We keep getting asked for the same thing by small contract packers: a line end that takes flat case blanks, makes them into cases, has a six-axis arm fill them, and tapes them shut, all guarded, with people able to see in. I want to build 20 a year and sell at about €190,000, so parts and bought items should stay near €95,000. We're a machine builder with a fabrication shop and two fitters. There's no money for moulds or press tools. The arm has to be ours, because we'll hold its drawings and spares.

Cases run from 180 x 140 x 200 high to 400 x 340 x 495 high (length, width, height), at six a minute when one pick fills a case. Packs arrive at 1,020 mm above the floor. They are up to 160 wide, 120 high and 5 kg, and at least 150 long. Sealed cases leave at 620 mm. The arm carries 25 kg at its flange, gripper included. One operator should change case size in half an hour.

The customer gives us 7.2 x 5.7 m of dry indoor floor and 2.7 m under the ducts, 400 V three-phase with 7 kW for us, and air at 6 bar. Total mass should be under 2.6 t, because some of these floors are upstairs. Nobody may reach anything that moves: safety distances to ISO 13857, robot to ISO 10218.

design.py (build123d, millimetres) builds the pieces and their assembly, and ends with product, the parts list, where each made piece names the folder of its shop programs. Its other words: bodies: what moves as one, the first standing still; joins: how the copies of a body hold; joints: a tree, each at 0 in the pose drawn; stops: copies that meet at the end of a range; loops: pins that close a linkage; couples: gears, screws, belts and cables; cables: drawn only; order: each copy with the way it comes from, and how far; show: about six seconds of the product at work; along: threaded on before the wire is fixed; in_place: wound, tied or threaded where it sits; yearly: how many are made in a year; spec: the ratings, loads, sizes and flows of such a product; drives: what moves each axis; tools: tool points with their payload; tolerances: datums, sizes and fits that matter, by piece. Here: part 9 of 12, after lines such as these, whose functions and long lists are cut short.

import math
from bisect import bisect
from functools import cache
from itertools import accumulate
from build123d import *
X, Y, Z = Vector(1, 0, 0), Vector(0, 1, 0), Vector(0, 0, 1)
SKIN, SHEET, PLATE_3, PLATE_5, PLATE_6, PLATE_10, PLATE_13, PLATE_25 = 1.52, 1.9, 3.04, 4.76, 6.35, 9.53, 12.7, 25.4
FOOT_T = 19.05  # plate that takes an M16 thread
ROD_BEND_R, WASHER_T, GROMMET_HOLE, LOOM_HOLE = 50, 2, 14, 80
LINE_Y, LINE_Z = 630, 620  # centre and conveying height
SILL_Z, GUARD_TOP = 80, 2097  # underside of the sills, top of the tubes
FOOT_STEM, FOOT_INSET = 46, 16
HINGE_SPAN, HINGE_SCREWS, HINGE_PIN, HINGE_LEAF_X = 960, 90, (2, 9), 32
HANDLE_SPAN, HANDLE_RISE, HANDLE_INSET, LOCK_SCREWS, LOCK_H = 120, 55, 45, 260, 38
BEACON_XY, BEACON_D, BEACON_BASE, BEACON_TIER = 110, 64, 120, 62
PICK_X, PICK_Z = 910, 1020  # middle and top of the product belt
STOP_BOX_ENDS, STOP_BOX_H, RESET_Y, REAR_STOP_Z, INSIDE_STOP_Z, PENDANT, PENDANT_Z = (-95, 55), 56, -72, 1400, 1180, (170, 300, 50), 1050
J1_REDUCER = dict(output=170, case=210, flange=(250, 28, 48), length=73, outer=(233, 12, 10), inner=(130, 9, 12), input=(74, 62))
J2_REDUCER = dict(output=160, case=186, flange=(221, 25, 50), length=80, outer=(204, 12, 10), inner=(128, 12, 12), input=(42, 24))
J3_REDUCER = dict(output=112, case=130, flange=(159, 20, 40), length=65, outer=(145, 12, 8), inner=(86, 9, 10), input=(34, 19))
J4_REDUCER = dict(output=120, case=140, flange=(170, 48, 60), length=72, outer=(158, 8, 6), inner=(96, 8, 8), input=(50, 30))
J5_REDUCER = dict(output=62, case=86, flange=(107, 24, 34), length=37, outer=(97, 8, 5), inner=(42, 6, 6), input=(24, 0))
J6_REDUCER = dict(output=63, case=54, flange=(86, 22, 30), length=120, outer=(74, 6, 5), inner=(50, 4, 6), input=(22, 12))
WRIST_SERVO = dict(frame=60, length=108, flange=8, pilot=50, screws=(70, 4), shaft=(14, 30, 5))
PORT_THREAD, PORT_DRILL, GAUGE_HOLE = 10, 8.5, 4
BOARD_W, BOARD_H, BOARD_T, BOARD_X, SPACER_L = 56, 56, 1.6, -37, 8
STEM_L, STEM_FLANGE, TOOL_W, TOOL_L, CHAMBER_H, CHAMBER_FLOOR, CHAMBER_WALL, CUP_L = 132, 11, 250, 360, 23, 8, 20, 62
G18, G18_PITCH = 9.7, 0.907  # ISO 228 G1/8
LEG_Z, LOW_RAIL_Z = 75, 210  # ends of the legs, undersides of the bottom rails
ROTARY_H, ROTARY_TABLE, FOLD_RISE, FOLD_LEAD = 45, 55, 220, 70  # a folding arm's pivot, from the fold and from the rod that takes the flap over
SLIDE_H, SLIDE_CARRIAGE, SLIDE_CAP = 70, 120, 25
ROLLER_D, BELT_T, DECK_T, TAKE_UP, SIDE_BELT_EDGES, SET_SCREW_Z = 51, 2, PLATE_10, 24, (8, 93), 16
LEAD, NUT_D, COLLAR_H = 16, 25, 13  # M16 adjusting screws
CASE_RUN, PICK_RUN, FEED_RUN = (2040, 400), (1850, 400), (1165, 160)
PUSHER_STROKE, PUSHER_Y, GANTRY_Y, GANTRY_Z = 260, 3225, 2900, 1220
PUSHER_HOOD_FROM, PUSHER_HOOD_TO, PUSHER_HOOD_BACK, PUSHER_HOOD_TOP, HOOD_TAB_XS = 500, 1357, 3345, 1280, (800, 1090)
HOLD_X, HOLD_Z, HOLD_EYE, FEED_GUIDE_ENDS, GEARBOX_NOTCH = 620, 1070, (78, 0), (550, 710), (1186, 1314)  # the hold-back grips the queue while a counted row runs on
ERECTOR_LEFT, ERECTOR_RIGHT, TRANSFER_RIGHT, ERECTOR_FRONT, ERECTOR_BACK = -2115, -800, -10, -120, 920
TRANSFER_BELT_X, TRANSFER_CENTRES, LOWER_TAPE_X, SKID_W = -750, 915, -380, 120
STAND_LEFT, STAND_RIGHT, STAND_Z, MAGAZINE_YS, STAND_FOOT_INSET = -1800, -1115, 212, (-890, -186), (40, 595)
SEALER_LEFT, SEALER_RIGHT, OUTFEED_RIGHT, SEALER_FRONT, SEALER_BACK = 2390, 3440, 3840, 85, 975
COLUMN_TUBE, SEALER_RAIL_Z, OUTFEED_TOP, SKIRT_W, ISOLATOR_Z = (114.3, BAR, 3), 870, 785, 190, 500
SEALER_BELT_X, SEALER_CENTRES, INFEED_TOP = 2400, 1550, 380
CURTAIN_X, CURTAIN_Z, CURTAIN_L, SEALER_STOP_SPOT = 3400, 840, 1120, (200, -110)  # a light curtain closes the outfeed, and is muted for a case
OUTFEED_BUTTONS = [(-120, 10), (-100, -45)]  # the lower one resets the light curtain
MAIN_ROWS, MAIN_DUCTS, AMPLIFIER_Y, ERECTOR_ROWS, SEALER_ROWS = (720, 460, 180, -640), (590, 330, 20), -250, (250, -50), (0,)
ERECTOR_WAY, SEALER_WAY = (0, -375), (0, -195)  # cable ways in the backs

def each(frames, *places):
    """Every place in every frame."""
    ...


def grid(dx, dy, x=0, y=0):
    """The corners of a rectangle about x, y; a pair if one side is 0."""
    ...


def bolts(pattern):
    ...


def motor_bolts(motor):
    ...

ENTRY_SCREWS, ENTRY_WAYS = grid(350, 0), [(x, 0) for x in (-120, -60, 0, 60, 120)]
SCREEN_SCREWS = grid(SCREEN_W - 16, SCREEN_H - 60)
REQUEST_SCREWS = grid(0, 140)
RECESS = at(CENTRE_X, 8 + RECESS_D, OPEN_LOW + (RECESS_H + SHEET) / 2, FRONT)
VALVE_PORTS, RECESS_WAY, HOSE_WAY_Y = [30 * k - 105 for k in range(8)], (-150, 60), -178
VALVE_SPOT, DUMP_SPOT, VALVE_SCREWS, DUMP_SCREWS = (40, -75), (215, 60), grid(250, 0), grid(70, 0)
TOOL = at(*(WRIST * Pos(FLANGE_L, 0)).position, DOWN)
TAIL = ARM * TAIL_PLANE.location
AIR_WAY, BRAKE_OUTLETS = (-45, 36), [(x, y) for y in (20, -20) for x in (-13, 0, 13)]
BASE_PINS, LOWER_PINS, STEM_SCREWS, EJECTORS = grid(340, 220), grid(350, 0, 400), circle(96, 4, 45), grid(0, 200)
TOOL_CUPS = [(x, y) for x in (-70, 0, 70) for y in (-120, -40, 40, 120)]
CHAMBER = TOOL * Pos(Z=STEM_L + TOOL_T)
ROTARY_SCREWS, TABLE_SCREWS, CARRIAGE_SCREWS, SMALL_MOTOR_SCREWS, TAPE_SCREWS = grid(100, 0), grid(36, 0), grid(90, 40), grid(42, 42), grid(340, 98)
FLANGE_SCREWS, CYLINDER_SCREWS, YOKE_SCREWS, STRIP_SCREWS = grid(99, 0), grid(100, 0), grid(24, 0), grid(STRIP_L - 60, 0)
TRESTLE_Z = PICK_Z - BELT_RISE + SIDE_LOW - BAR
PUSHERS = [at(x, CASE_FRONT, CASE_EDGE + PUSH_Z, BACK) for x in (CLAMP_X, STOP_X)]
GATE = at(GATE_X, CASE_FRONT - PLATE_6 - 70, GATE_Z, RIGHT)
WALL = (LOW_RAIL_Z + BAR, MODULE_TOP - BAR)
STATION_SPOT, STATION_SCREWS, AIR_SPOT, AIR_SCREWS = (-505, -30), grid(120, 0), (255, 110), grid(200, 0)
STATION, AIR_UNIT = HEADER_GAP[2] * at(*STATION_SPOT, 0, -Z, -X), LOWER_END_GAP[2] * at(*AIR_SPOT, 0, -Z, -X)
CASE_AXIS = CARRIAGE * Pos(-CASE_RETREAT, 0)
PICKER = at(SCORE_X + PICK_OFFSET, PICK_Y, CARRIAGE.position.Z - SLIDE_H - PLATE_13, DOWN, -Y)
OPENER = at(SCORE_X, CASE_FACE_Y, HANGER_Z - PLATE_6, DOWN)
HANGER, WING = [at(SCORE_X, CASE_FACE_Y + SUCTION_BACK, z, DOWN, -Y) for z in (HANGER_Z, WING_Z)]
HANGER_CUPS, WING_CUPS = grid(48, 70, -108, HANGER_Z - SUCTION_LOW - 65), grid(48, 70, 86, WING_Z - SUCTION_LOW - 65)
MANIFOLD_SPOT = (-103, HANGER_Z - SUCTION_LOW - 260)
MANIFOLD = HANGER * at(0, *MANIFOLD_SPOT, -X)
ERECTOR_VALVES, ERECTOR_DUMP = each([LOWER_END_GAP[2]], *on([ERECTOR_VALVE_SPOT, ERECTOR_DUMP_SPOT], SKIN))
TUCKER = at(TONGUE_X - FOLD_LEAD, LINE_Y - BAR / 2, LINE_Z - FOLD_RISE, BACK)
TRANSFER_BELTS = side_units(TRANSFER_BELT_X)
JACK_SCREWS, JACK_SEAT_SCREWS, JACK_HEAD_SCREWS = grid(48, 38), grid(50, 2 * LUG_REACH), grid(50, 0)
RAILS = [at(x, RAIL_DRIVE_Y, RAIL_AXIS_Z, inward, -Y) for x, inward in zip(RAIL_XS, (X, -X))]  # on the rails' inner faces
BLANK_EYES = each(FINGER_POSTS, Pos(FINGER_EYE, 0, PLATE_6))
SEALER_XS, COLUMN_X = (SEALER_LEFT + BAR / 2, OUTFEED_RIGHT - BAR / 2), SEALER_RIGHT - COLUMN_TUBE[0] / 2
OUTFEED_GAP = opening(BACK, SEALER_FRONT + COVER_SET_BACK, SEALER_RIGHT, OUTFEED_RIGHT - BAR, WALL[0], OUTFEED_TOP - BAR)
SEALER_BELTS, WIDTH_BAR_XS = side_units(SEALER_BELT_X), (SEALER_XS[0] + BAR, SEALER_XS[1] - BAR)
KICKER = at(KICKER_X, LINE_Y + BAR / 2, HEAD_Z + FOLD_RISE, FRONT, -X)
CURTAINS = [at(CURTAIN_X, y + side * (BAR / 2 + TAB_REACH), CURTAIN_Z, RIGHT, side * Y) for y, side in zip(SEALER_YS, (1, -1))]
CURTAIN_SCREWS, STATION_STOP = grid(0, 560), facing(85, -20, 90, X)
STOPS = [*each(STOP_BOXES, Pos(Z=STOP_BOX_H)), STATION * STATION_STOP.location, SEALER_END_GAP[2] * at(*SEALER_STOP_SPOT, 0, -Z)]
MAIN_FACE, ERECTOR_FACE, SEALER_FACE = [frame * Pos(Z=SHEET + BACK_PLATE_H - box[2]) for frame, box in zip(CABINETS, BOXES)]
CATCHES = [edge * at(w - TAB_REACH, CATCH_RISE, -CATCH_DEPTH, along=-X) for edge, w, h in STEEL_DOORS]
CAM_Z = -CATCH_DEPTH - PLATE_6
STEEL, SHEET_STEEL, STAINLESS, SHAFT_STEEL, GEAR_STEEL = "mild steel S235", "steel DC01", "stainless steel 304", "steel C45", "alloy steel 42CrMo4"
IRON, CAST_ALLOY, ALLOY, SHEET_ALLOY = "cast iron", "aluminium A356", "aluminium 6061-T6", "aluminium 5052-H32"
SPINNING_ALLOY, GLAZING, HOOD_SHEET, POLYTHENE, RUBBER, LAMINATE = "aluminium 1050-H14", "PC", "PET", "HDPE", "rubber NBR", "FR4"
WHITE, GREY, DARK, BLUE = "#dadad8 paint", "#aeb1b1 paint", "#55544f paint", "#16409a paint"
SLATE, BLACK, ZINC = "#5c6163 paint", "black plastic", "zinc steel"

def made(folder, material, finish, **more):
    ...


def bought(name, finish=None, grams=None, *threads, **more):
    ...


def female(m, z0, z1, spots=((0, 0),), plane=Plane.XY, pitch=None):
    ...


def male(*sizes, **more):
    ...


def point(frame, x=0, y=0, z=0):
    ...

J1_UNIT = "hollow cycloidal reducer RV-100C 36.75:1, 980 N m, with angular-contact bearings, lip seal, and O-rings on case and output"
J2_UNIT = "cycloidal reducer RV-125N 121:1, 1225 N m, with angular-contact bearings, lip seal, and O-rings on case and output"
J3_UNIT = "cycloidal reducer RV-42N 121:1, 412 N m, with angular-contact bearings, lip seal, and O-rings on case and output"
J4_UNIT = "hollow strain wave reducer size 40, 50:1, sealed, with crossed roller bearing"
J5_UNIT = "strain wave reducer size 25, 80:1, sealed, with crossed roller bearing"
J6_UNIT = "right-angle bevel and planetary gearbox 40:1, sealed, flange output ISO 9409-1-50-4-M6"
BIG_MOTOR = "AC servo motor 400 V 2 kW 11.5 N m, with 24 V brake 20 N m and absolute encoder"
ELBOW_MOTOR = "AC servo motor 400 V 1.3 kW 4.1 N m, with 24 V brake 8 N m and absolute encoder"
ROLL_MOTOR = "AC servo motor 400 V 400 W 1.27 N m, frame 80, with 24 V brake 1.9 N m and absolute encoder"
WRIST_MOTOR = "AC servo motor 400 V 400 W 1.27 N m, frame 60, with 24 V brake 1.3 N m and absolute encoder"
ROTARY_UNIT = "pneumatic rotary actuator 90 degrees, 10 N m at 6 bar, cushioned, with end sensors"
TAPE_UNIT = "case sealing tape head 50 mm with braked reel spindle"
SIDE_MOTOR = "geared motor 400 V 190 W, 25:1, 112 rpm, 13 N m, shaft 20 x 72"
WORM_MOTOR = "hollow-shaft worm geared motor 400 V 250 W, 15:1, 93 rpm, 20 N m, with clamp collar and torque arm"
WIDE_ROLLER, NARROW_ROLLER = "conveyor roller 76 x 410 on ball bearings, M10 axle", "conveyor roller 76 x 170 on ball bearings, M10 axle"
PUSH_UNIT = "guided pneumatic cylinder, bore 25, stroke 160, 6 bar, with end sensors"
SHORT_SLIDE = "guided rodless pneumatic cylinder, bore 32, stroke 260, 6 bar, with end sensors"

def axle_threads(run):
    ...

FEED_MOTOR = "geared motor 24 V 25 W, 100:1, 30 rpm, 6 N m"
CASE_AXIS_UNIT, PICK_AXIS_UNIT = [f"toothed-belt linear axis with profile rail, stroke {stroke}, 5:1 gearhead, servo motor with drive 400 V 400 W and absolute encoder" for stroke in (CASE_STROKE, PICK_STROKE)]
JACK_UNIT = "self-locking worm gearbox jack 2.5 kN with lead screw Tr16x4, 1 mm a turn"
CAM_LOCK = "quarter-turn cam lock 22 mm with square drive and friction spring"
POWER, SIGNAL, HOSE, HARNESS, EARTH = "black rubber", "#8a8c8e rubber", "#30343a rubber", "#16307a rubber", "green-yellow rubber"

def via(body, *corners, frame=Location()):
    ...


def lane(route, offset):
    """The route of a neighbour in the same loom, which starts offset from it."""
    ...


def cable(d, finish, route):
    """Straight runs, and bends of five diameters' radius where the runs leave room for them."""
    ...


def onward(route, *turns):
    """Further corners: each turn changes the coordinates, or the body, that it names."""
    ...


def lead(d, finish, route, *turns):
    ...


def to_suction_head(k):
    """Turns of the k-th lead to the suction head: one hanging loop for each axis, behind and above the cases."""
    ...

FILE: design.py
def module_wiring():
    motor_end, low, station = LINE_Z - DECK_T - 180, WALL[0] + 6, STATION.position
    left, right = [point(rail, z=-PLATE_3 - 95) for rail in RAILS]
    buttons, valves = [point(OUTFEED_GAP[2], *spot, 45) for spot in OUTFEED_BUTTONS], point(ERECTOR_VALVES, 100, 45, 15)
    left_eye, right_eye, transfer_catch, sealer_catch, tape_catch, erector_catch = [point(cell, z=45) for cell in BLANK_EYES] + [point(catch, 12, 0, 10) for catch in CATCHES[3:]]
    case_servo, pick_servo, dump = *[point(axis, -SLIDE_CARRIAGE / 2, 80, 30) for axis in (CASE_AXIS, PICKER)], point(ERECTOR_DUMP, 0, 27.5, 30)
    stop_button = point(STOPS[3], z=-36)
    from_erector, from_sealer = lambda offset: lane(ERECTOR_LOOM, Y * offset), lambda offset: lane(SEALER_LOOM, X * offset)
    return [*[lead(8, POWER, from_erector(offset), dict(z=low), dict(x=-1900, y=unit.position.Y), dict(x=TRANSFER_BELT_X), dict(z=motor_end)) for offset, unit in zip((2, 11), TRANSFER_BELTS)],
            lead(6, POWER, from_erector(-21), dict(z=340), dict(y=220), dict(x=left.X - 50, y=left.Y, body="left rail"), dict(z=left.Z), dict(x=left.X)),
            lead(6, POWER, from_erector(-14), dict(z=low), dict(y=330), dict(x=-900), dict(y=180, z=300), dict(x=right.X + 50, y=right.Y, z=400, body="right rail"), dict(z=right.Z), dict(x=right.X)),
            lead(6, SIGNAL, from_erector(-7), dict(z=680), dict(x=valves.X, y=valves.Y, z=590), dict(z=valves.Z)),
            lead(6, SIGNAL, from_erector(-28), dict(z=station.Z), dict(y=ERECTOR_FRONT + 70), dict(x=station.X), dict(y=station.Y)),
            lead(4, SIGNAL, from_erector(-3), dict(z=800), dict(x=dump.X, y=dump.Y), dict(z=dump.Z)),
            lead(9, POWER, from_erector(6), dict(z=case_servo.Z), dict(y=case_servo.Y), dict(x=case_servo.X)),
            lead(9, POWER, from_erector(17), dict(z=1725), dict(y=875), dict(x=-1250), dict(z=1340), dict(x=pick_servo.X, body="case carriage"), dict(z=pick_servo.Z), dict(y=pick_servo.Y)),
            lead(4, SIGNAL, from_erector(-10), dict(z=1690), *to_suction_head(2), dict(y=MANIFOLD_INLET.Y), dict(x=MANIFOLD_INLET.X - 12), dict(z=MANIFOLD_INLET.Z)),
            lead(4, SIGNAL, from_erector(-24), dict(z=330), dict(y=210), dict(x=left.X - 60, y=left_eye.Y, body="left rail"), dict(z=left_eye.Z), dict(x=left_eye.X)),
            lead(4, SIGNAL, from_erector(-17), dict(z=low), dict(y=322), dict(x=-908), dict(y=190, z=300), dict(x=right.X + 60, y=right_eye.Y, z=390, body="right rail"), dict(z=right_eye.Z), dict(x=right_eye.X)),
            lead(4, SIGNAL, from_erector(-32), dict(z=1735), dict(y=ERECTOR_FRONT + 70), dict(x=transfer_catch.X + 25), dict(z=transfer_catch.Z), dict(y=transfer_catch.Y), dict(x=transfer_catch.X)),
            lead(4, SIGNAL, via("frame", (0, 12, 10), (0, 50, 10), frame=CATCHES[3]), dict(y=ERECTOR_FRONT + 80), dict(z=1735), dict(x=tape_catch.X - 25), dict(y=ERECTOR_BACK - 70),
                 dict(z=tape_catch.Z), dict(y=tape_catch.Y), dict(x=tape_catch.X)),
            lead(4, SIGNAL, via("frame", (0, -12, 10), (0, -50, 10), frame=CATCHES[5]), dict(y=ERECTOR_BACK - 60), dict(z=1728), dict(x=erector_catch.X - 12), dict(z=erector_catch.Z + 50),
                 dict(y=erector_catch.Y), dict(z=erector_catch.Z + 12)),
            lead(4, SIGNAL, from_sealer(13), dict(x=sealer_catch.X - 70), dict(z=sealer_catch.Z), dict(y=sealer_catch.Y), dict(x=sealer_catch.X)),
            *[lead(8, POWER, from_sealer(offset), dict(y=unit.position.Y, z=350), dict(x=SEALER_BELT_X + 150, z=motor_end + 25), dict(x=SEALER_BELT_X + 37)) for offset, unit in zip((-24, -14), SEALER_BELTS)],
            lead(8, POWER, from_sealer(-3), dict(x=COLUMN_X, z=ISOLATOR_Z), dict(y=SEALER_FRONT)),
            lead(5, SIGNAL, from_sealer(-31), dict(x=3180), dict(y=stop_button.Y), dict(z=stop_button.Z + 60), dict(x=stop_button.X), dict(z=stop_button.Z + 10)),
            *[lead(4, SIGNAL, from_sealer(offset), dict(z=LOW_RAIL_Z + 20), dict(x=CURTAIN_X + 15), dict(y=curtain.position.Y), dict(z=CURTAIN_Z - CURTAIN_L / 2)) for offset, curtain in zip((2, 31), CURTAINS)],
            *[lead(4, SIGNAL, from_sealer(7), dict(x=button.X, z=button.Z), dict(y=button.Y)) for button in buttons]]


def cell_valve(k):
    """From one outlet of the cell's valve terminal out through the back of its recess."""
    x = VALVE_SPOT[0] + VALVE_PORTS[k]
    return via("frame", (x, VALVE_SPOT[1] - 70, SHEET + 15), (x, HOSE_WAY_Y, SHEET + 15), (x, HOSE_WAY_Y, -50 - 8 * k), frame=RECESS)


def air_lines():
    # Each line to a cylinder is a twin tube, drawn as one
    erector_valve = lambda k: via("frame", (VALVE_PORTS[k], -70, 15), (VALVE_PORTS[k], -130, 15), (VALVE_PORTS[k], -130, 80 + 8 * k), frame=ERECTOR_VALVES)
    outlet, feed = point(AIR_UNIT, 200, 0, 50), point(ERECTOR_DUMP, 45, 0, 40)
    hole, dump, side = point(RECESS, *RECESS_WAY), point(RECESS, *DUMP_SPOT, 45), 65
    clamp, case_stop, gate, kicker, tucker, opener = [frame.position for frame in (*PUSHERS, *each([GATE, KICKER, TUCKER, OPENER], Pos(Z=22)))]
    cap = SLIDE_CARRIAGE / 2 + SLIDE_CAP
    lines = [lead(8, HOSE, via("frame", outlet), dict(y=outlet.Y - 35), dict(x=feed.X), dict(y=feed.Y)),
             cable(8, HOSE, via("frame", (0, -27.5, 15), frame=ERECTOR_DUMP) + via("frame", (-60, 95, 15), frame=ERECTOR_VALVES)),
             lead(10, HOSE, via("frame", point(AIR_UNIT, -185, -28, 38)), dict(z=190), dict(y=ERECTOR_BACK + 25), dict(x=-400), dict(x=-150, z=LOOM_Z - 16), dict(x=hole.X + 8),
                  dict(y=320), dict(z=hole.Z), dict(y=dump.Y), dict(x=dump.X - 45)),
             cable(8, HOSE, via("frame", (DUMP_SPOT[0] - 45, DUMP_SPOT[1], 17), (VALVE_SPOT[0] + 60, DUMP_SPOT[1], 17), (VALVE_SPOT[0] + 60, VALVE_SPOT[1] + 95, 17), frame=RECESS)),
             lead(6, HOSE, cell_valve(0), dict(x=gate.X, y=gate.Y), dict(z=gate.Z - 33)),
             lead(6, HOSE, cell_valve(1), dict(y=1150), dict(x=PICK_X + 160), dict(z=TRESTLE_Z - 6), dict(y=GANTRY_Y - 60), dict(x=PICK_X + 240), dict(z=GANTRY_Z - 30), dict(x=PICK_X),
                  dict(y=PUSHER_Y - PUSHER_STROKE - cap)),
             lead(6, HOSE, cell_valve(2), dict(x=clamp.X, y=clamp.Y - 100), dict(z=clamp.Z - 22)),
             lead(6, HOSE, cell_valve(4), dict(y=900), dict(x=kicker.X + 100), dict(z=1350), dict(x=kicker.X + 250), dict(z=950), dict(x=kicker.X + 400, body="sealer head"), dict(z=kicker.Z + 80),
                  dict(x=kicker.X + 40, y=kicker.Y), dict(z=kicker.Z + 33)),
             lead(6, HOSE, cell_valve(6), dict(x=case_stop.X), dict(z=case_stop.Z - 22)),
             lead(6, HOSE, cell_valve(5), dict(y=345), dict(z=LOOM_Z - 30), dict(x=HOLD_X), dict(y=PUSHER_HOOD_BACK + 100), dict(z=HOLD_Z - 22)),
             lead(6, HOSE, erector_valve(7), dict(y=tucker.Y), dict(x=tucker.X - 160), dict(z=tucker.Z), dict(x=tucker.X - side)),
             lead(6, HOSE, erector_valve(1), dict(z=1706), *to_suction_head(0), dict(y=opener.Y), dict(x=opener.X - side)),
             lead(6, HOSE, erector_valve(2), dict(z=1698), *to_suction_head(1), dict(y=MANIFOLD_INLET.Y), dict(x=MANIFOLD_INLET.X), dict(z=MANIFOLD_INLET.Z))]
    cups = [("blank pick", HANGER, spot, 25) for spot in HANGER_CUPS] + [("opening plate", WING, spot, 50) for spot in WING_CUPS]
    round_corner = lambda k: via("blank pick", (-50, -10, MANIFOLD_SPOT[1] + 90 + 6 * k), frame=HANGER) * (k >= len(HANGER_CUPS))
    return lines + [cable(4, HOSE, via("blank pick", (28 - 8 * k, 18, 12), (28 - 8 * k, 70, 18), frame=MANIFOLD) + round_corner(k) + via(body, (-back, *spot), (0, *spot), frame=frame))
                    for k, (body, frame, spot, back) in enumerate(cups)]


LOOM_Z, ERECTOR_AISLE, SEALER_AISLE = SILL_Z - 12, ERECTOR_LEFT + 85, SEALER_FRONT + 130
CELL_VALVES, MANIFOLD_INLET = RECESS * Pos(*VALVE_SPOT, SHEET), point(MANIFOLD, 0, -18, 18)
ERECTOR_LOOM = via("frame", (0, ERECTOR_ROWS[1] - 28, 22), (*ERECTOR_WAY, 22), frame=ERECTOR_FACE)
ERECTOR_LOOM += onward(ERECTOR_LOOM, dict(x=ERECTOR_AISLE))
SEALER_LOOM = via("frame", (0, SEALER_ROWS[0] - 28, 22), (*SEALER_WAY, 22), frame=SEALER_FACE)
SEALER_LOOM += onward(SEALER_LOOM, dict(y=SEALER_AISLE))
ARM_AIR = cell_valve(3) + onward(cell_valve(3), dict(y=1110), dict(x=point(TAIL, z=70).X), dict(y=point(TAIL, *AIR_WAY).Y))


product = {
    "name": "Guarded robot case-packing cell with six-axis arm, case erector and tape sealer",
    "yearly": 20,
    "spec": {"grams": 2300000, "volts": 400, "watts": 7000,
             # One of the gripper's twelve cups to an ejector; the pressure is that of a vacuum
             "flows": [{"of": "air", "bar": 0.7, "in": point(CHAMBER, *TOOL_CUPS[0], CHAMBER_H + 40), "out": point(TOOL, *EJECTORS[0], STEM_L - 10), "bore": 4}]},
    "tolerances": {"together": [["Arm base", "Pedestal top"]]},  # the dowel holes are finish-reamed through the foot once the arm is set in place
    "pieces": {
        "Guard post": made("guard_post", STEEL, WHITE),
        "Hinge post": made("hinge_post", STEEL, WHITE),
        "Guard rail": made("guard_rail", STEEL, WHITE),
        "Front top rail": made("front_top_rail", STEEL, WHITE),
        "Guard sill": made("guard_sill", STEEL, WHITE),
        "Front bay rail": made("front_bay_rail", STEEL, WHITE),
        "Rear bay rail": made("rear_bay_rail", STEEL, WHITE),
        "Mullion": made("mullion", STEEL, WHITE),
        "Lock mullion": made("lock_mullion", STEEL, WHITE),
        "Mid rail": made("mid_rail", STEEL, WHITE),
        "Deck bearer": made("deck_bearer", STEEL, WHITE),
        "Deck plate": made("deck_plate", STEEL, "#8f9ca8 paint"),
        "Gusset": made("gusset", STEEL, WHITE),
        "Beacon gusset": made("beacon_gusset", STEEL, WHITE),
        "Foot plate": made("foot_plate", STEEL, GREY),
        "Pane tab": made("pane_tab", STEEL, GREY),
        "Kick panel": made("kick_panel", SHEET_STEEL, "#777a7a paint"),
        "Valve recess": made("valve_recess", SHEET_STEEL, DARK),
        "Recess lid": made("recess_lid", SHEET_STEEL, DARK),
        "Panel hanger": made("panel_hanger", STEEL, GREY),
        "Operator box": made("operator_box", SHEET_STEEL, WHITE),
        "Operator plate": made("operator_plate", SHEET_ALLOY, "aluminium"),
        "Touch panel": bought("12 inch touch panel 24 V 20 W", BLACK, 2200, female(4, 0, 7, SCREEN_SCREWS)),
        "Touch glass": bought("12 inch touch panel 24 V 20 W", "#e4e6e8 plastic", 200),
        "Push button": bought("22 mm illuminated push button 24 V", "white plastic", 40, male(22, 0, -18, pitch=1)),
        "Emergency stop button": bought("22 mm emergency stop button, two channels, 24 V", "#c8281e plastic", 70, male(22, 0, -18, pitch=1)),
        "Stop collar": bought("emergency stop legend collar 60 mm", "#e8cf1a plastic", 5),
        "Button nut": bought("M22x1 ring nut", BLACK, 4, female(22, 0, 6, pitch=1)),
        "Request box": bought("door request station, two buttons, 24 V", "#8c8c96 plastic", 450, female(6, 0, 12, REQUEST_SCREWS)),
        "Valve terminal": bought("valve terminal, eight 5/2 solenoid valves 24 V 8 W with pressure regulators, 6 bar", "#d8dadc plastic", 1900, female(6, 0, 14, VALVE_SCREWS)),
        "Dump valve": bought("soft-start dump valve with pressure switch 24 V 3 W, G1/2", "#c4c4c0 plastic", 700, female(6, 0, 14, DUMP_SCREWS)),
        "Guard foot": bought("levelling foot M16, pad 100, with lock nut", BLACK, 520, male(16, SILL_Z - FOOT_T, SILL_Z - FOOT_T + FOOT_STEM), material="steel"),
        "Centre pane": made("centre_pane", GLAZING, "clear"),
        "Left pane": made("left_pane", GLAZING, "clear"),
        "Left upper pane": made("left_upper_pane", GLAZING, "clear"),
        "Left lower pane": made("left_lower_pane", GLAZING, "clear"),
        "Right pane": made("right_pane", GLAZING, "clear"),
        "Entry pane": made("entry_pane", GLAZING, "clear"),
        "Rear pane": made("rear_pane", GLAZING, "clear"),
        "Filler pane": made("filler_pane", GLAZING, "#4a4a4c plastic"),
        "Cable entry": bought("cable entry frame with five blind grommets", "#606264 plastic", 400, female(6, 0, 14, ENTRY_SCREWS)),
        "Wide door": made("wide_door", GLAZING, "clear"),
        "Narrow door": made("narrow_door", GLAZING, "clear"),
        "Door stiffener": made("door_stiffener", ALLOY, "aluminium"),
        "Stop box": bought("push button enclosure for two 22 mm devices, IP65, with terminals", "#c9c7c9 plastic", 220, female(22, STOP_BOX_H, STOP_BOX_H - 20, [(0, 0), (0, RESET_Y)], pitch=1)),
        "Teach pendant": bought("robot teach pendant with three-position enabling switch and emergency stop, in its wall holder, 24 V 8 W", "#8a8e90 plastic", 900),
        "Light curtain": bought("safety light curtain type 4, 30 mm x 1120, one of a pair, with blanking and muting, 24 V 4 W", "#55544f paint", 1100, material="aluminium"),
        "Hinge post leaf": bought("guard door hinge 130 mm with 90 degree stop", "#707274 paint", 220, material="zinc"),
        "Hinge door leaf": bought("guard door hinge 130 mm with 90 degree stop", "#707274 paint", 180, female(6, 0, 7, grid(0, HINGE_SCREWS, HINGE_LEAF_X)), material="zinc"),
        "Door handle": bought("bow handle 120 mm, M6", "aluminium", 130, female(6, 0, 14, grid(0, HANDLE_SPAN))),
        "Door interlock": bought("magnetic guard lock 500 N with coded safety switch, two channels, 24 V 6 W", "#c9c7c9 plastic", 600),
        "Lock strike": made("lock_strike", STEEL, ZINC),
        "Rivet nut": bought("flush knurled blind rivet nut M6, steel", ZINC, 4, female(6, -5, -14)),
        "Beacon base": bought("hollow mounting stem and base for a signal tower", "#8a8c8e plastic", 200, male(22, 0, -14, pitch=1), female(40, BEACON_BASE, BEACON_BASE - 10, pitch=2)),
        "Green lamp": bought("signal tower LED tier, green, 24 V 1 W", "#3c9a3c plastic", 70, male(40, 0, -8, pitch=2), female(40, BEACON_TIER, BEACON_TIER - 10, pitch=2)),
        "Amber lamp": bought("signal tower LED tier, amber, 24 V 1 W", "#e0c428 plastic", 70, male(40, 0, -8, pitch=2), female(40, BEACON_TIER, BEACON_TIER - 10, pitch=2)),
        "Red lamp": bought("signal tower LED tier, red, 24 V 1 W", "#c03038 plastic", 70, male(40, 0, -8, pitch=2)),
        "Lead grommet": bought("two-lip rubber grommet for a 14 mm hole in 1.5 or 3 mm wall", "black rubber", 1, material=RUBBER),
        "Panel grommet": bought("rubber grommet for a 24 mm hole in 3 mm wall", "black rubber", 3, material=RUBBER),
        "Pedestal foot": made("pedestal_foot", STEEL, GREY),
        "Pedestal column": made("pedestal_column", STEEL, GREY),
        "Pedestal top": made("pedestal_top", STEEL, GREY),
        "Arm base": made("arm_base", IRON, BLUE),
        "Turret": made("turret", IRON, BLUE),
        "Lower arm": made("lower_arm", IRON, BLUE),
        "Elbow housing": made("elbow_housing", IRON, BLUE),
        "Forearm": made("forearm", CAST_ALLOY, BLUE),
        "Forearm flange": made("forearm_flange", ALLOY, BLUE),
        "Wrist housing": made("wrist_housing", CAST_ALLOY, BLUE),
        "Belt cover": made("belt_cover", CAST_ALLOY, BLUE),
        "Shoulder cover": made("shoulder_cover", SHEET_ALLOY, BLUE),
        "Elbow cover": made("elbow_cover", SHEET_ALLOY, BLUE),
        "Motor cap": made("motor_cap", SPINNING_ALLOY, BLUE),
        "Connector plate": made("connector_plate", STEEL, BLUE),
        "Harness socket": bought("coded modular panel socket size 10 B with earth and three modules: 6 poles 500 V 16 A each for power, 12 poles each for signals", "#8a8e90 paint", 160, material="aluminium"),
        "Board spacer": bought("hexagon spacer M3 x 8, male and female", "brass", 2, male(3, 0, -3), female(3, SPACER_L, 2)),
        "Brake board": made("brake_board", LAMINATE, "green"),
        "J1 reducer case": bought(J1_UNIT, BLUE, 8000, material="steel"),
        "J1 reducer output": bought(J1_UNIT, "steel", 10500, female(12, 0, 26, bolts(J1_REDUCER["inner"]))),
        "J1 reducer input": bought(J1_UNIT, "steel", 1000),
        "J2 reducer case": bought(J2_UNIT, BLUE, 5500, material="steel"),
        "J2 reducer output": bought(J2_UNIT, "steel", 7800, female(12, 0, 26, bolts(J2_REDUCER["inner"]))),
        "J2 reducer input": bought(J2_UNIT, "steel", 600),
        "J3 reducer case": bought(J3_UNIT, BLUE, 2400, material="steel"),
        "J3 reducer output": bought(J3_UNIT, "steel", 3600, female(10, 0, 22, bolts(J3_REDUCER["inner"]))),
        "J3 reducer input": bought(J3_UNIT, "steel", 300),
        "J4 circular spline": bought(J4_UNIT, BLUE, 2200, material="steel"),
        "J4 flexspline": bought(J4_UNIT, "steel", 2500, female(8, 0, 21, bolts(J4_REDUCER["inner"]))),
        "J4 wave generator": bought(J4_UNIT, "steel", 600),
        "J5 circular spline": bought(J5_UNIT, "steel", 700),
        "J5 flexspline": bought(J5_UNIT, "steel", 450, female(6, 0, 14, bolts(J5_REDUCER["inner"]))),
        "J5 wave generator": bought(J5_UNIT, "steel", 150),
        "J6 gearbox case": bought(J6_UNIT, BLUE, 1300, material="steel"),
        "Tool flange": bought(J6_UNIT, "steel", 600, female(6, 0, 12, bolts(J6_REDUCER["inner"]))),
        "J6 gearbox input": bought(J6_UNIT, "steel", 50),
        "Big servo stator": bought(BIG_MOTOR, "black paint", 7400, material="aluminium"),
        "Big servo rotor": bought(BIG_MOTOR, "steel", 3000),
        "Elbow servo stator": bought(ELBOW_MOTOR, "black paint", 3900, material="aluminium"),
        "Elbow servo rotor": bought(ELBOW_MOTOR, "steel", 1400),
        "Roll servo stator": bought(ROLL_MOTOR, "#f0f0f0 paint", 2000, material="aluminium"),
        "Roll servo rotor": bought(ROLL_MOTOR, "steel", 700),
        "Wrist servo stator": bought(WRIST_MOTOR, "black paint", 1250, female(4, 0, 8, motor_bolts(WRIST_SERVO)), material="aluminium"),
        "Wrist servo rotor": bought(WRIST_MOTOR, "steel", 400),
        "J1 pinion": made("j1_pinion", GEAR_STEEL, "steel"),
        "J1 centre gear": made("j1_centre_gear", GEAR_STEEL, "steel"),
        "J4 pinion": made("j4_pinion", GEAR_STEEL, "steel"),
        "J4 gear": made("j4_gear", GEAR_STEEL, "steel"),
        "J4 hollow shaft": made("j4_hollow_shaft", SHAFT_STEEL, "steel"),
        "Wrist trunnion": made("wrist_trunnion", SHAFT_STEEL, "steel"),
        "J6 cross shaft": made("j6_cross_shaft", SHAFT_STEEL, "steel"),
        "Roll shaft key": bought("low parallel key DIN 6885-3 A 5x3x25", "steel", 3),
        "Cross shaft key": bought("parallel key DIN 6885 A 5x5x10", "steel", 2),
        "Gearbox input key": bought("parallel key DIN 6885 A 4x4x12", "steel", 1.4),
        "Tail bearing outer": bought("sealed ball bearing 6806-2RS 30x42x7", "steel", 16),
        "Tail bearing inner": bought("sealed ball bearing 6806-2RS 30x42x7", "steel", 10),
        "Wrist bearing outer": bought("sealed ball bearing 6908-2RS 40x62x12", "steel", 75),
        "Wrist bearing inner": bought("sealed ball bearing 6908-2RS 40x62x12", "steel", 37),
        "Shaft bearing outer": bought("BEARING 6001"),
        "Shaft bearing inner": bought("BEARING 6001"),
        "Motor plate": made("motor_plate", STEEL, ZINC),
        "Timing pulley": bought("timing pulley 24 teeth 5M, 9 mm, bore 14 with keyway", "aluminium", 40),
        "J5 belt": bought("toothed belt HTD 500-5M-9", "black rubber", 20, material="rubber"),
        "J6 belt": bought("toothed belt HTD 670-5M-9", "black rubber", 26, material="rubber"),
        "J1 cable sleeve": bought("ground steel centre tube 56 x 3 for a hollow reducer", "steel", 590),
        "J1 sleeve seal": bought("radial shaft seal 56x80x8, NBR", "black rubber", 30, material=RUBBER),
        "Big servo ring": bought("O-ring 110 x 1.5, NBR 70", "black rubber", 1, material=RUBBER),
        "Elbow servo ring": bought("O-ring 95 x 1.5, NBR 70", "black rubber", 1, material=RUBBER),
        "Roll servo ring": bought("O-ring 70 x 1.5, NBR 70", "black rubber", 1, material=RUBBER),
        "Grease nipple": bought("grease nipple DIN 71412 A, M10 taper thread", ZINC, 8, male(PORT_THREAD, 0, -9)),
        "Stop pin": bought("steel stop pin with 36 mm polyurethane jacket, M16 stud", "blackened steel", 190, male(16, 0, -20), material=GEAR_STEEL),
        "J2 stop": made("j2_stop", STEEL, BLUE),
        "J3 stop": made("j3_stop", STEEL, BLUE),
        "Harness clamp": bought("hinged harness clamp 38 mm, rubber lined, M8 stud", BLACK, 45, male(8, 0, -12)),
        "Hose clip": bought("hinged hose clip 12 mm, rubber lined, M5 stud", BLACK, 5, male(5, 0, -8)),
        "Harness bush": bought("flanged rubber cable bush for a 44 mm hole, with tie collar", "black rubber", 10, material=RUBBER),
        "J4 cable sleeve": bought("flanged cable protection sleeve 22 x 1.5, polyamide", BLACK, 45, material="PA6"),
        "Tool coupling": bought("air and signal coupling block with M12 stud", "#f0f0f0 paint", 220, male(12, 0, -14), material="aluminium"),
        "Tool stem": made("tool_stem", ALLOY, "#3a3f3f paint"),
        "Flange dowel": bought("ISO2338 6x12"),
        "Base dowel": bought("ISO2338 8x40"),
        "Tool plate": made("tool_plate", ALLOY, "#868a8c paint"),
        "Chamber seal": bought("NBR sealing cord 2.4 mm, spliced to a loop 988 long", "black rubber", 6, material=RUBBER),
        "Vacuum chamber": made("vacuum_chamber", ALLOY, "#55585a paint"),
        "Suction cup": bought("bellows suction cup 62 mm, silicone, G1/8 fitting with flow check valve: shuts at 8 l/min, 0.4 mm bleed", "#4a4448 plastic", 54, male(G18, 0, -8, pitch=G18_PITCH)),
        "Vacuum ejector": bought("vacuum ejector with filter, check valve, suction and blow-off valves and vacuum switch 24 V 3 W, M16 port", "#8a8e90 plastic", 210, male(16, 0, -12)),
        "Levelling foot": bought("levelling foot M16, pad 90, with lock nut", "#8c8e8e paint", 380, male(16, LEG_Z - FOOT_T, LEG_Z - FOOT_T + FOOT_STEM), material="steel"),
        "Post cap": made("post_cap", STEEL, GREY),
        "Link plate": made("link_plate", STEEL, GREY),
        "Weld hinge frame leaf": bought("weld-on hinge 60 mm with 90 degree stop", GREY, 45, material=STEEL),
        "Weld hinge door leaf": bought("weld-on hinge 60 mm with 90 degree stop", GREY, 35, material=STEEL),
        "Door catch": bought("magnetic door catch 60 N with coded safety switch, M6 stud", BLACK, 30, male(6, 0, -6)),
        "Flush pull": bought("snap-in flush pull for a 34 x 110 cut-out", "#aeb1b1 plastic", 14, material="PA6"),
        "Rotary actuator": bought(ROTARY_UNIT, "#2c3030 paint", 1300, female(6, 0, 14, ROTARY_SCREWS), material="aluminium"),
        "Rotary table": bought(ROTARY_UNIT, "steel", 400, female(6, ROTARY_TABLE, ROTARY_H + 0.5, TABLE_SCREWS)),
        "Folding arm": made("folding_arm", SHEET_ALLOY, "aluminium"),
        "Plough": made("plough", STAINLESS, "stainless steel"),
        "Rod foot": made("rod_foot", STEEL, GREY),
        "Lead nut": bought("flanged bronze nut M16, 25 mm", "bronze", 80, female(LEAD, -5, 20)),
        "Screw collar": bought("threaded clamp collar M16", "blackened steel", 50, female(LEAD, 0, COLLAR_H)),
        "Hand crank": bought("hand crank 50 mm, M16 hub with set screw", "aluminium", 90, female(LEAD, 0, 20)),
        "Photocell": bought("photoelectric sensor M12x1, 24 V 1 W", "#b0603c plastic", 40, male(12, 0, -6, pitch=1)),
        "Tape head": bought(TAPE_UNIT, "steel", 5200),
        "Reel hub": bought(TAPE_UNIT, BLACK, 200),
        "Tape roll": bought("roll of case tape 50 mm on a 76 mm core", "#b4b6b4 plastic", 3900, material="PP"),
        "Side belt gearmotor": bought(SIDE_MOTOR, "#3a3f3f paint", 3200, female(5, 0, 14.5, SMALL_MOTOR_SCREWS), material="aluminium"),
        "Side belt motor shaft": bought(SIDE_MOTOR, "steel", 450),
        "Side belt pulley": made("side_belt_pulley", ALLOY, "aluminium"),
        "Set screw M6x16, thread lock": bought("ISO4026 M6x16"),
        "Lock nut M12": bought("ISO7040 M12"),
        "Short idler pin": bought("idler roller 51 x 45 on ball bearings, M12 stud", "steel", 100, male(12, 0, -22)),
        "Short idler": bought("idler roller 51 x 45 on ball bearings, M12 stud", "aluminium", 200),
        "Side idler pin": bought("crowned idler roller 51 x 90 with rim, on ball bearings, M12 stud", "steel", 160, male(12, 0, -26)),
        "Side idler": bought("crowned idler roller 51 x 90 with rim, on ball bearings, M12 stud", "aluminium", 400),
        "Clamp lever": bought("adjustable clamp lever M8 x 12", BLACK, 70, male(8, 0, -12)),
        "Conveyor stub": made("conveyor_stub", STEEL, GREY),
        "Conveyor bracket": made("conveyor_bracket", STEEL, GREY),
        "Case conveyor side": made("case_conveyor_side", STEEL, GREY),
        "Pick conveyor side": made("pick_conveyor_side", STEEL, SLATE),
        "Feed conveyor side": made("feed_conveyor_side", STEEL, SLATE),
        "Case conveyor bed": made("case_conveyor_bed", STAINLESS, "stainless steel"),
        "Pick conveyor bed": made("pick_conveyor_bed", STAINLESS, "stainless steel"),
        "Feed conveyor bed": made("feed_conveyor_bed", STAINLESS, "stainless steel"),
        "Trestle leg": made("trestle_leg", STEEL, SLATE),
        "Pick trestle bar": made("pick_trestle_bar", STEEL, SLATE),
        "Feed trestle bar": made("feed_trestle_bar", STEEL, SLATE),
        "Wide drum": made("wide_drum", STEEL, ZINC),
        "Narrow drum": made("narrow_drum", STEEL, ZINC),
        "Drum disc": made("drum_disc", STEEL, ZINC),
        "Wide drum shaft": made("wide_drum_shaft", STEEL, ZINC),
        "Narrow drum shaft": made("narrow_drum_shaft", STEEL, ZINC),
        "Drum key": bought("parallel key 5/16 x 1/4 inch, 48 long", "steel", 18),
        "Flange bearing housing": bought("sealed two-bolt flange bearing ISO 3228 PCJT25 for M10 screws with clamp collar", "#3a3f3f paint", 420, material="cast iron"),
        "Flange bearing insert": bought("sealed two-bolt flange bearing ISO 3228 PCJT25 for M10 screws with clamp collar", "steel", 160),
        "Conveyor gearmotor": bought(WORM_MOTOR, "#2c3434 paint", 6800, material="aluminium"),
        "Gearmotor hollow shaft": bought(WORM_MOTOR, "steel", 1000),
        "Wide roller axle": bought(WIDE_ROLLER, "steel", 1150, axle_threads(CASE_RUN)),
        "Wide roller": bought(WIDE_ROLLER, ZINC, 2200),
        "Narrow roller axle": bought(NARROW_ROLLER, "steel", 580, axle_threads(FEED_RUN)),
        "Narrow roller": bought(NARROW_ROLLER, ZINC, 1300),
        "Case belt": bought("laced PVC conveyor belt 400 x 4320", "#7e8286 rubber", 4100, material="rubber"),
        "Pick belt": bought("laced PVC conveyor belt 400 x 3940", "#343636 rubber", 3800, material="rubber"),
        "Feed belt": bought("laced PVC conveyor belt 160 x 2570", "#545a5c rubber", 1000, material="rubber"),
        "Rear fence": made("rear_fence", STEEL, "#3e4242 paint"),
        "Fence pad": made("fence_pad", STEEL, GREY),
        "Fence arm": made("fence_arm", STEEL, "#3e4242 paint"),
        "Weld nut M10": bought("weld nut DIN 929 M10", GREY, 10, female(10, 0, 8), material=STEEL),
        "Gate stand": made("gate_stand", STEEL, SLATE),
        "Gate boom": made("gate_boom", SHEET_ALLOY, "#2c3030 paint"),
        "Sensor post": made("sensor_post", STEEL, GREY),
        "Fence strip": made("fence_strip", POLYTHENE, "#34583a plastic"),
        "Edge strip": made("edge_strip", POLYTHENE, "#3f8a4c plastic"),
        "Front guide": made("front_guide", STAINLESS, "stainless steel"),
        "Guide pad": made("guide_pad", STEEL, GREY),
        "Clamp plate": made("clamp_plate", STEEL, GREY),
        "Stop plate": made("stop_plate", STEEL, GREY),
        "Guided cylinder": bought(PUSH_UNIT, "aluminium", 1900, female(6, 0, -14, CYLINDER_SCREWS)),
        "Cylinder yoke": bought(PUSH_UNIT, "steel", 590, female(6, 20, 8, YOKE_SCREWS)),
        "Push pad": made("push_pad", POLYTHENE, "white plastic"),
        "Product stop": made("product_stop", STEEL, SLATE),
        "Dead plate": made("dead_plate", STAINLESS, "stainless steel"),
        "Feed stop": made("feed_stop", STEEL, SLATE),
        "Feed guide": made("feed_guide", STEEL, SLATE),
        "Feed pan": made("feed_pan", SHEET_STEEL, SLATE),
        "Hood floor": made("hood_floor", STEEL, SLATE),
        "Feed tunnel": made("feed_tunnel", HOOD_SHEET, "clear"),
        "Pusher hood": made("pusher_hood", HOOD_SHEET, "clear"),
        "Gantry post": made("gantry_post", STEEL, GREY),
        "Gantry bar": made("gantry_bar", STEEL, GREY),
        "Gantry plate": made("gantry_plate", STEEL, GREY),
        "Pusher barrel": bought(SHORT_SLIDE, "aluminium", 2300),
        "Pusher carriage": bought(SHORT_SLIDE, "#3a3f3f paint", 700, female(6, SLIDE_H, SLIDE_H - 15, CARRIAGE_SCREWS), material="aluminium"),
        "Pusher blade": made("pusher_blade", STAINLESS, "stainless steel"),
        "Frame post": made("frame_post", STEEL, GREY),
        "Erector rail": made("erector_rail", STEEL, GREY),
        "Transfer rail": made("transfer_rail", STEEL, GREY),
        "Erector cross rail": made("erector_cross_rail", STEEL, GREY),
        "Erector roof": made("erector_roof", SHEET_STEEL, GREY),
        "Header panel": made("header_panel", SHEET_STEEL, GREY),
        "Magazine hood": made("magazine_hood", SHEET_STEEL, DARK),
        "Erector back panel": made("erector_back_panel", SHEET_STEEL, DARK),
        "Lower end panel": made("lower_end_panel", SHEET_STEEL, GREY),
        "Upper end panel": made("upper_end_panel", SHEET_STEEL, GREY),
        "Transfer end panel": made("transfer_end_panel", SHEET_STEEL, DARK),
        "Control station": bought("erector control station with keypad, 24 V 5 W", "#b4b4b2 plastic", 1800, female(6, 0, 12, STATION_SCREWS), female(22, 0, -20, plane=STATION_STOP, pitch=1)),
        "Air service unit": bought("lockable valve, filter, regulator and gauge, G1/2, 6 bar", "#8e8f8c plastic", 1900, female(6, 0, 14, AIR_SCREWS)),
        "Slide pad": made("slide_pad", STEEL, GREY),
        "Case axis": bought(CASE_AXIS_UNIT, "aluminium", 8500),
        "Case axis carriage": bought(CASE_AXIS_UNIT, "#3a3f3f paint", 900, female(6, SLIDE_H, SLIDE_H - 15, CARRIAGE_SCREWS), material="aluminium"),
        "Pick axis": bought(PICK_AXIS_UNIT, "aluminium", 7300),
        "Pick axis carriage": bought(PICK_AXIS_UNIT, "#3a3f3f paint", 900, female(6, SLIDE_H, SLIDE_H - 15, CARRIAGE_SCREWS), material="aluminium"),
        "Cross beam": made("cross_beam", ALLOY, "aluminium"),
        "Suction plate": made("suction_plate", SHEET_ALLOY, "aluminium"),
        "Opening plate": made("opening_plate", SHEET_ALLOY, "aluminium"),
        "Suction rib": made("suction_rib", SHEET_ALLOY, "aluminium"),
        "Blank cup": bought("flat polyurethane vacuum pad 44 mm, G1/8 stem", "#2a62b8 plastic", 18, male(G18, 0, -6, pitch=G18_PITCH)),
        "Vacuum manifold": bought("vacuum ejector block with eight outlets and vacuum switch 24 V 1 W, G1/8 stud", "#8a8e90 plastic", 140, male(G18, 0, -6, pitch=G18_PITCH)),
        "Erector width bar": made("erector_width_bar", STEEL, GREY),
        "Transfer skid": made("transfer_skid", STAINLESS, "stainless steel"),
        "Tongue": made("tongue", STAINLESS, "stainless steel"),
        "Tucker plate": made("tucker_plate", STEEL, GREY),
        "Transfer belt deck": made("transfer_belt_deck", STEEL, GREY),
        "Transfer belt beam": made("transfer_belt_beam", STEEL, GREY),
        "Transfer belt guard": made("transfer_belt_guard", SHEET_STEEL, GREY),
        "Transfer side belt": bought("endless grip belt 85 x 1984, fitted at 0.3% stretch", "#3c4440 rubber", 410, material="rubber"),
        "Stand front bar": made("stand_front_bar", STEEL, GREY),
        "Stand side bar": made("stand_side_bar", STEEL, GREY),
        "Magazine foot": bought("levelling foot M16 x 220, pad 90, with lock nut", "#8c8e8e paint", 600, male(16, STAND_Z - FOOT_T, STAND_Z - FOOT_T + FOOT_STEM), material="steel"),
        "Pivot lug": made("pivot_lug", STEEL, GREY),
        "Slotted lug": made("slotted_lug", STEEL, GREY),
        "Scissor arm": made("scissor_arm", STEEL, GREY),
        "Pivot rod": made("pivot_rod", STEEL, GREY),
        "Rod collar": bought("slit clamp collar 3/4 inch", "blackened steel", 60),
        "Table side bar": made("table_side_bar", STEEL, GREY),
        "Rail guide rod": made("rail_guide_rod", STAINLESS, "stainless steel"),
        "Guide sleeve": made("guide_sleeve", STEEL, GREY),
        "Nut lug": made("nut_lug", STEEL, GREY),
        "Rail carrier": made("rail_carrier", STEEL, GREY),
        "Wear tape": bought("self-adhesive polyamide slide tape 40 x 1", "#aeb1b1 plastic", 50, material="PA6"),
        "Jack bar": made("jack_bar", STEEL, GREY),
        "Jack seat": made("jack_seat", STEEL, GREY),
        "Jack housing": bought(JACK_UNIT, "#8a8e90 paint", 600, female(6, 0, 13, JACK_SCREWS), material="aluminium"),

        "Jack worm": bought(JACK_UNIT, "steel", 140),
        "Jack spindle": bought(JACK_UNIT, "steel", 600),
        "Jack coupling": bought("slit clamp coupling, keyed 9 mm bore and M16", "aluminium", 70, female(LEAD, 20, 42)),
        "Follower foot": made("follower_foot", STEEL, SLATE),
        "Follower post": made("follower_post", STEEL, SLATE),
        "Finger post": made("finger_post", STEEL, SLATE),
        "Magazine rail": made("magazine_rail", STEEL, GREY),
        "Rail bed": made("rail_bed", STEEL, GREY),
        "Blank guide": made("blank_guide", STAINLESS, "stainless steel"),
        "Retaining finger": made("retaining_finger", STAINLESS, "stainless steel"),
        "Shutter slat": made("shutter_slat", STEEL, "#a2a5a8 paint"),
        "Short shutter tie": made("short_shutter_tie", STEEL, GREY),
        "Long shutter tie": made("long_shutter_tie", STEEL, GREY),
        "Lift shaft": bought("ROD M16x260"),
        "Left width screw": bought("ROD M16x400"),
        "Long screw": bought("ROD M16x620"),
        "Blank feed gearmotor": bought(FEED_MOTOR, "#3a3f3f paint", 1500, female(5, 0, 14.5, SMALL_MOTOR_SCREWS), material="aluminium"),
        "Blank feed motor shaft": bought(FEED_MOTOR, "steel", 450),
        "Blank feed pulley": made("blank_feed_pulley", ALLOY, "aluminium"),
        "Blank belt": bought("endless grip belt 36 x 3360, fitted at 0.3% stretch", "#6a6c6e rubber", 280, material="rubber"),
        "Sealer column": made("sealer_column", STEEL, GREY),
        "Column cap": made("column_cap", STEEL, GREY),
        "Outfeed front leg": made("outfeed_front_leg", STEEL, GREY),
        "Outfeed rear leg": made("outfeed_rear_leg", STEEL, GREY),
        "Sealer rail": made("sealer_rail", STEEL, GREY),
        "Outfeed rail": made("outfeed_rail", STEEL, GREY),
        "Sealer cross rail": made("sealer_cross_rail", STEEL, GREY),
        "Sealer back panel": made("sealer_back_panel", SHEET_STEEL, DARK),
        "Sealer end panel": made("sealer_end_panel", SHEET_STEEL, DARK),
        "Sealer skirt": made("sealer_skirt", SHEET_STEEL, GREY),
        "Outfeed panel": made("outfeed_panel", SHEET_STEEL, GREY),
        "Infeed panel": made("infeed_panel", SHEET_STEEL, "#777a7a paint"),
        "Sealer width bar": made("sealer_width_bar", STEEL, GREY),
        "Sealer skid": made("sealer_skid", STAINLESS, "stainless steel"),
        "Sealer belt deck": made("sealer_belt_deck", STEEL, GREY),
        "Sealer belt beam": made("sealer_belt_beam", STEEL, GREY),
        "Sealer belt guard": made("sealer_belt_guard", SHEET_STEEL, GREY),
        "Sealer side belt": bought("endless grip belt 85 x 3250, fitted at 0.3% stretch", "#7c7e7e rubber", 660, material="rubber"),
        "Rod bracket": made("rod_bracket", STEEL, GREY),
        "Screw bracket": made("screw_bracket", STEEL, GREY),
        "Column rod": bought("hardened (60 HRC), hard-chromed guide shaft 1 inch x 575", "chrome", 2290),
        "Column collar": bought("slit clamp collar 1 inch", "blackened steel", 100),
        "Bridge bush": bought("tandem linear ball bearing unit, 1 inch, in a weld-on steel housing 120 long", GREY, 1590, material=STEEL),
        "Bridge beam": made("bridge_beam", STEEL, GREY),
        "Head floor": made("head_floor", STAINLESS, "stainless steel"),
        "Head side": made("head_side", STEEL, GREY),
        "Head end": made("head_end", STEEL, GREY),
        "Head nose": made("head_nose", STEEL, GREY),
        "Kicker plate": made("kicker_plate", STEEL, GREY),
        "Ski": made("ski", STAINLESS, "stainless steel"),
        "Ski stay": made("ski_stay", STAINLESS, "stainless steel"),
        "Module switch": bought("enclosed rotary isolator 400 V 16 A", "#8e908e plastic", 200),
        "Main cabinet half": made("main_cabinet_half", SHEET_STEEL, GREY),
        "Erector cabinet shell": made("erector_cabinet_shell", SHEET_STEEL, GREY),
        "Sealer cabinet shell": made("sealer_cabinet_shell", SHEET_STEEL, GREY),
        "Main cabinet top": made("main_cabinet_top", SHEET_STEEL, GREY),
        "Main cabinet floor": made("main_cabinet_floor", SHEET_STEEL, GREY),
        "Erector cabinet end": made("erector_cabinet_end", SHEET_STEEL, GREY),
        "Sealer cabinet end": made("sealer_cabinet_end", SHEET_STEEL, GREY),
        "Main back plate": made("main_back_plate", STEEL, GREY),
        "Erector back plate": made("erector_back_plate", STEEL, GREY),
        "Sealer back plate": made("sealer_back_plate", STEEL, GREY),
        "Catch tab": made("catch_tab", STEEL, GREY),
        "Main cabinet door": made("main_cabinet_door", SHEET_STEEL, GREY),
        "Main door gasket": bought("self-adhesive EPDM foam strip 15 x 4.2 with slide film, 5.1 m", "#8c8e8e plastic", 48, material="foam"),
        "Erector cabinet door": made("erector_cabinet_door", SHEET_STEEL, GREY),
        "Erector door gasket": bought("self-adhesive EPDM foam strip 15 x 4.2 with slide film, 3.3 m", "#8c8e8e plastic", 31, material="foam"),
        "Sealer cabinet door": made("sealer_cabinet_door", SHEET_STEEL, GREY),
        "Sealer door gasket": bought("self-adhesive EPDM foam strip 15 x 4.2 with slide film, 2.1 m", "#8c8e8e plastic", 20, material="foam"),
        "Transfer door": made("transfer_door", SHEET_STEEL, GREY),
        "Sealer door": made("sealer_door", SHEET_STEEL, GREY),
        "Loom grommet": bought("split membrane cable entry IP54 with strain relief, for an 80 mm hole in 2 mm sheet", "black rubber", 30, material=RUBBER),
        "Cable gland strip": bought("foam rubber cable entry strip for a 460 x 60 cut-out", "black rubber", 120, material=RUBBER),
        "Door buffer": bought("rubber buffer 24 mm, M6 stud", "black rubber", 16, male(6, 0, -6)),
        "Cam lock housing": bought(CAM_LOCK, "#9a9d9d paint", 45, male(22, 0, -14, pitch=1), material="zinc"),
        "Cam lock spindle": bought(CAM_LOCK, ZINC, 25, female(6, CAM_Z - 3.8, CAM_Z + 8)),
        "Lock cam": bought("cam 40 mm for a quarter-turn lock, 8 mm square", ZINC, 25),
        "Isolator handle": bought("padlockable door-coupling handle for a main switch, 22 mm", "#c8281e plastic", 90, male(22, 0, -18, pitch=1)),
        "Filter fan": bought("snap-in filter fan 24 V 12 W, 105 m3/h, 177 mm cut-out", "#aeb1b1 plastic", 800, material="ABS"),
        "Outlet filter": bought("snap-in outlet filter, 177 mm cut-out", "#aeb1b1 plastic", 300, material="ABS"),
        "Earth stud": bought("weld stud M6x12 for protective earth", "copper", 3, male(6, 2, 12), material=STEEL),
        "Earth lug": bought("ring terminal M6 with toothed washer", "brass", 3),
        "Earth nut": bought("ISO7040 M6"),
        "DIN rail": bought("top-hat rail 35 x 7.5, IEC 60715, 440 long", ZINC, 160),
        "Wire duct": bought("open wiring duct 40 x 60, 440 long", "#b8bcc0 plastic", 180, material="PVC"),
        "Main isolator": bought("clip-on main switch 400 V 40 A, three poles, with door-coupling shaft", "#d8c020 plastic", 390),
        "Circuit protector": bought("clip-on electronic fuse 24 V, eight channels of 1 to 6 A", "#3c6a48 plastic", 200),
        "Circuit breaker": bought("clip-on circuit breaker 400 V 16 A, three poles", "white plastic", 340),
        "Safety contactor": bought("clip-on safety contactor 400 V 25 A, coil 24 V 4 W", "#4a5258 plastic", 560),
        "Power supply": bought("clip-on power supply 400 V to 24 V 20 A", "aluminium", 1300),
        "Logic controller": bought("clip-on PLC with 32 inputs, 32 outputs and an eight-port Ethernet switch, 24 V 16 W", "#4a5258 plastic", 1100),
        "Safety controller": bought("clip-on safety controller, two channels, with safe motion monitor for six encoders: axis limits, zones and speed, PL d, 24 V 12 W", "#e0c428 plastic", 850),
        "Inverter": bought("clip-on frequency inverter 400 V 370 W", "#2c3030 plastic", 1000),
        "Motor starter": bought("clip-on motor starter 400 V 1 A with overload relay, coil 24 V", "#4a5258 plastic", 420),
        "Remote IO": bought("clip-on remote input and output block, 24 V 5 W", "#8a9096 plastic", 380),
        "Terminal row": bought("clip-on terminal blocks 4 mm2 with earth terminals, 120 long", "#a0a4a8 plastic", 260),
        "Servo amplifier": bought("six-axis robot servo amplifier and motion controller 400 V 5 kW, 25 A peak an axis, with safe torque off", "#2c3030 paint", 16000, material="aluminium"),
        "Button screw M6x12, lock patch": bought("ISO7380 M6x12"),
        "Cap screw M10x70, thread lock": bought("ISO4762 M10x70"),
        "Cap screw M10x20, thread lock": bought("ISO4762 M10x20"),
        "Washer screw M6x16": bought("button head screw M6x16 with captive 18 mm washer and nylon lock patch", ZINC, 8, male(6, 0, WASHER_T - 16)),
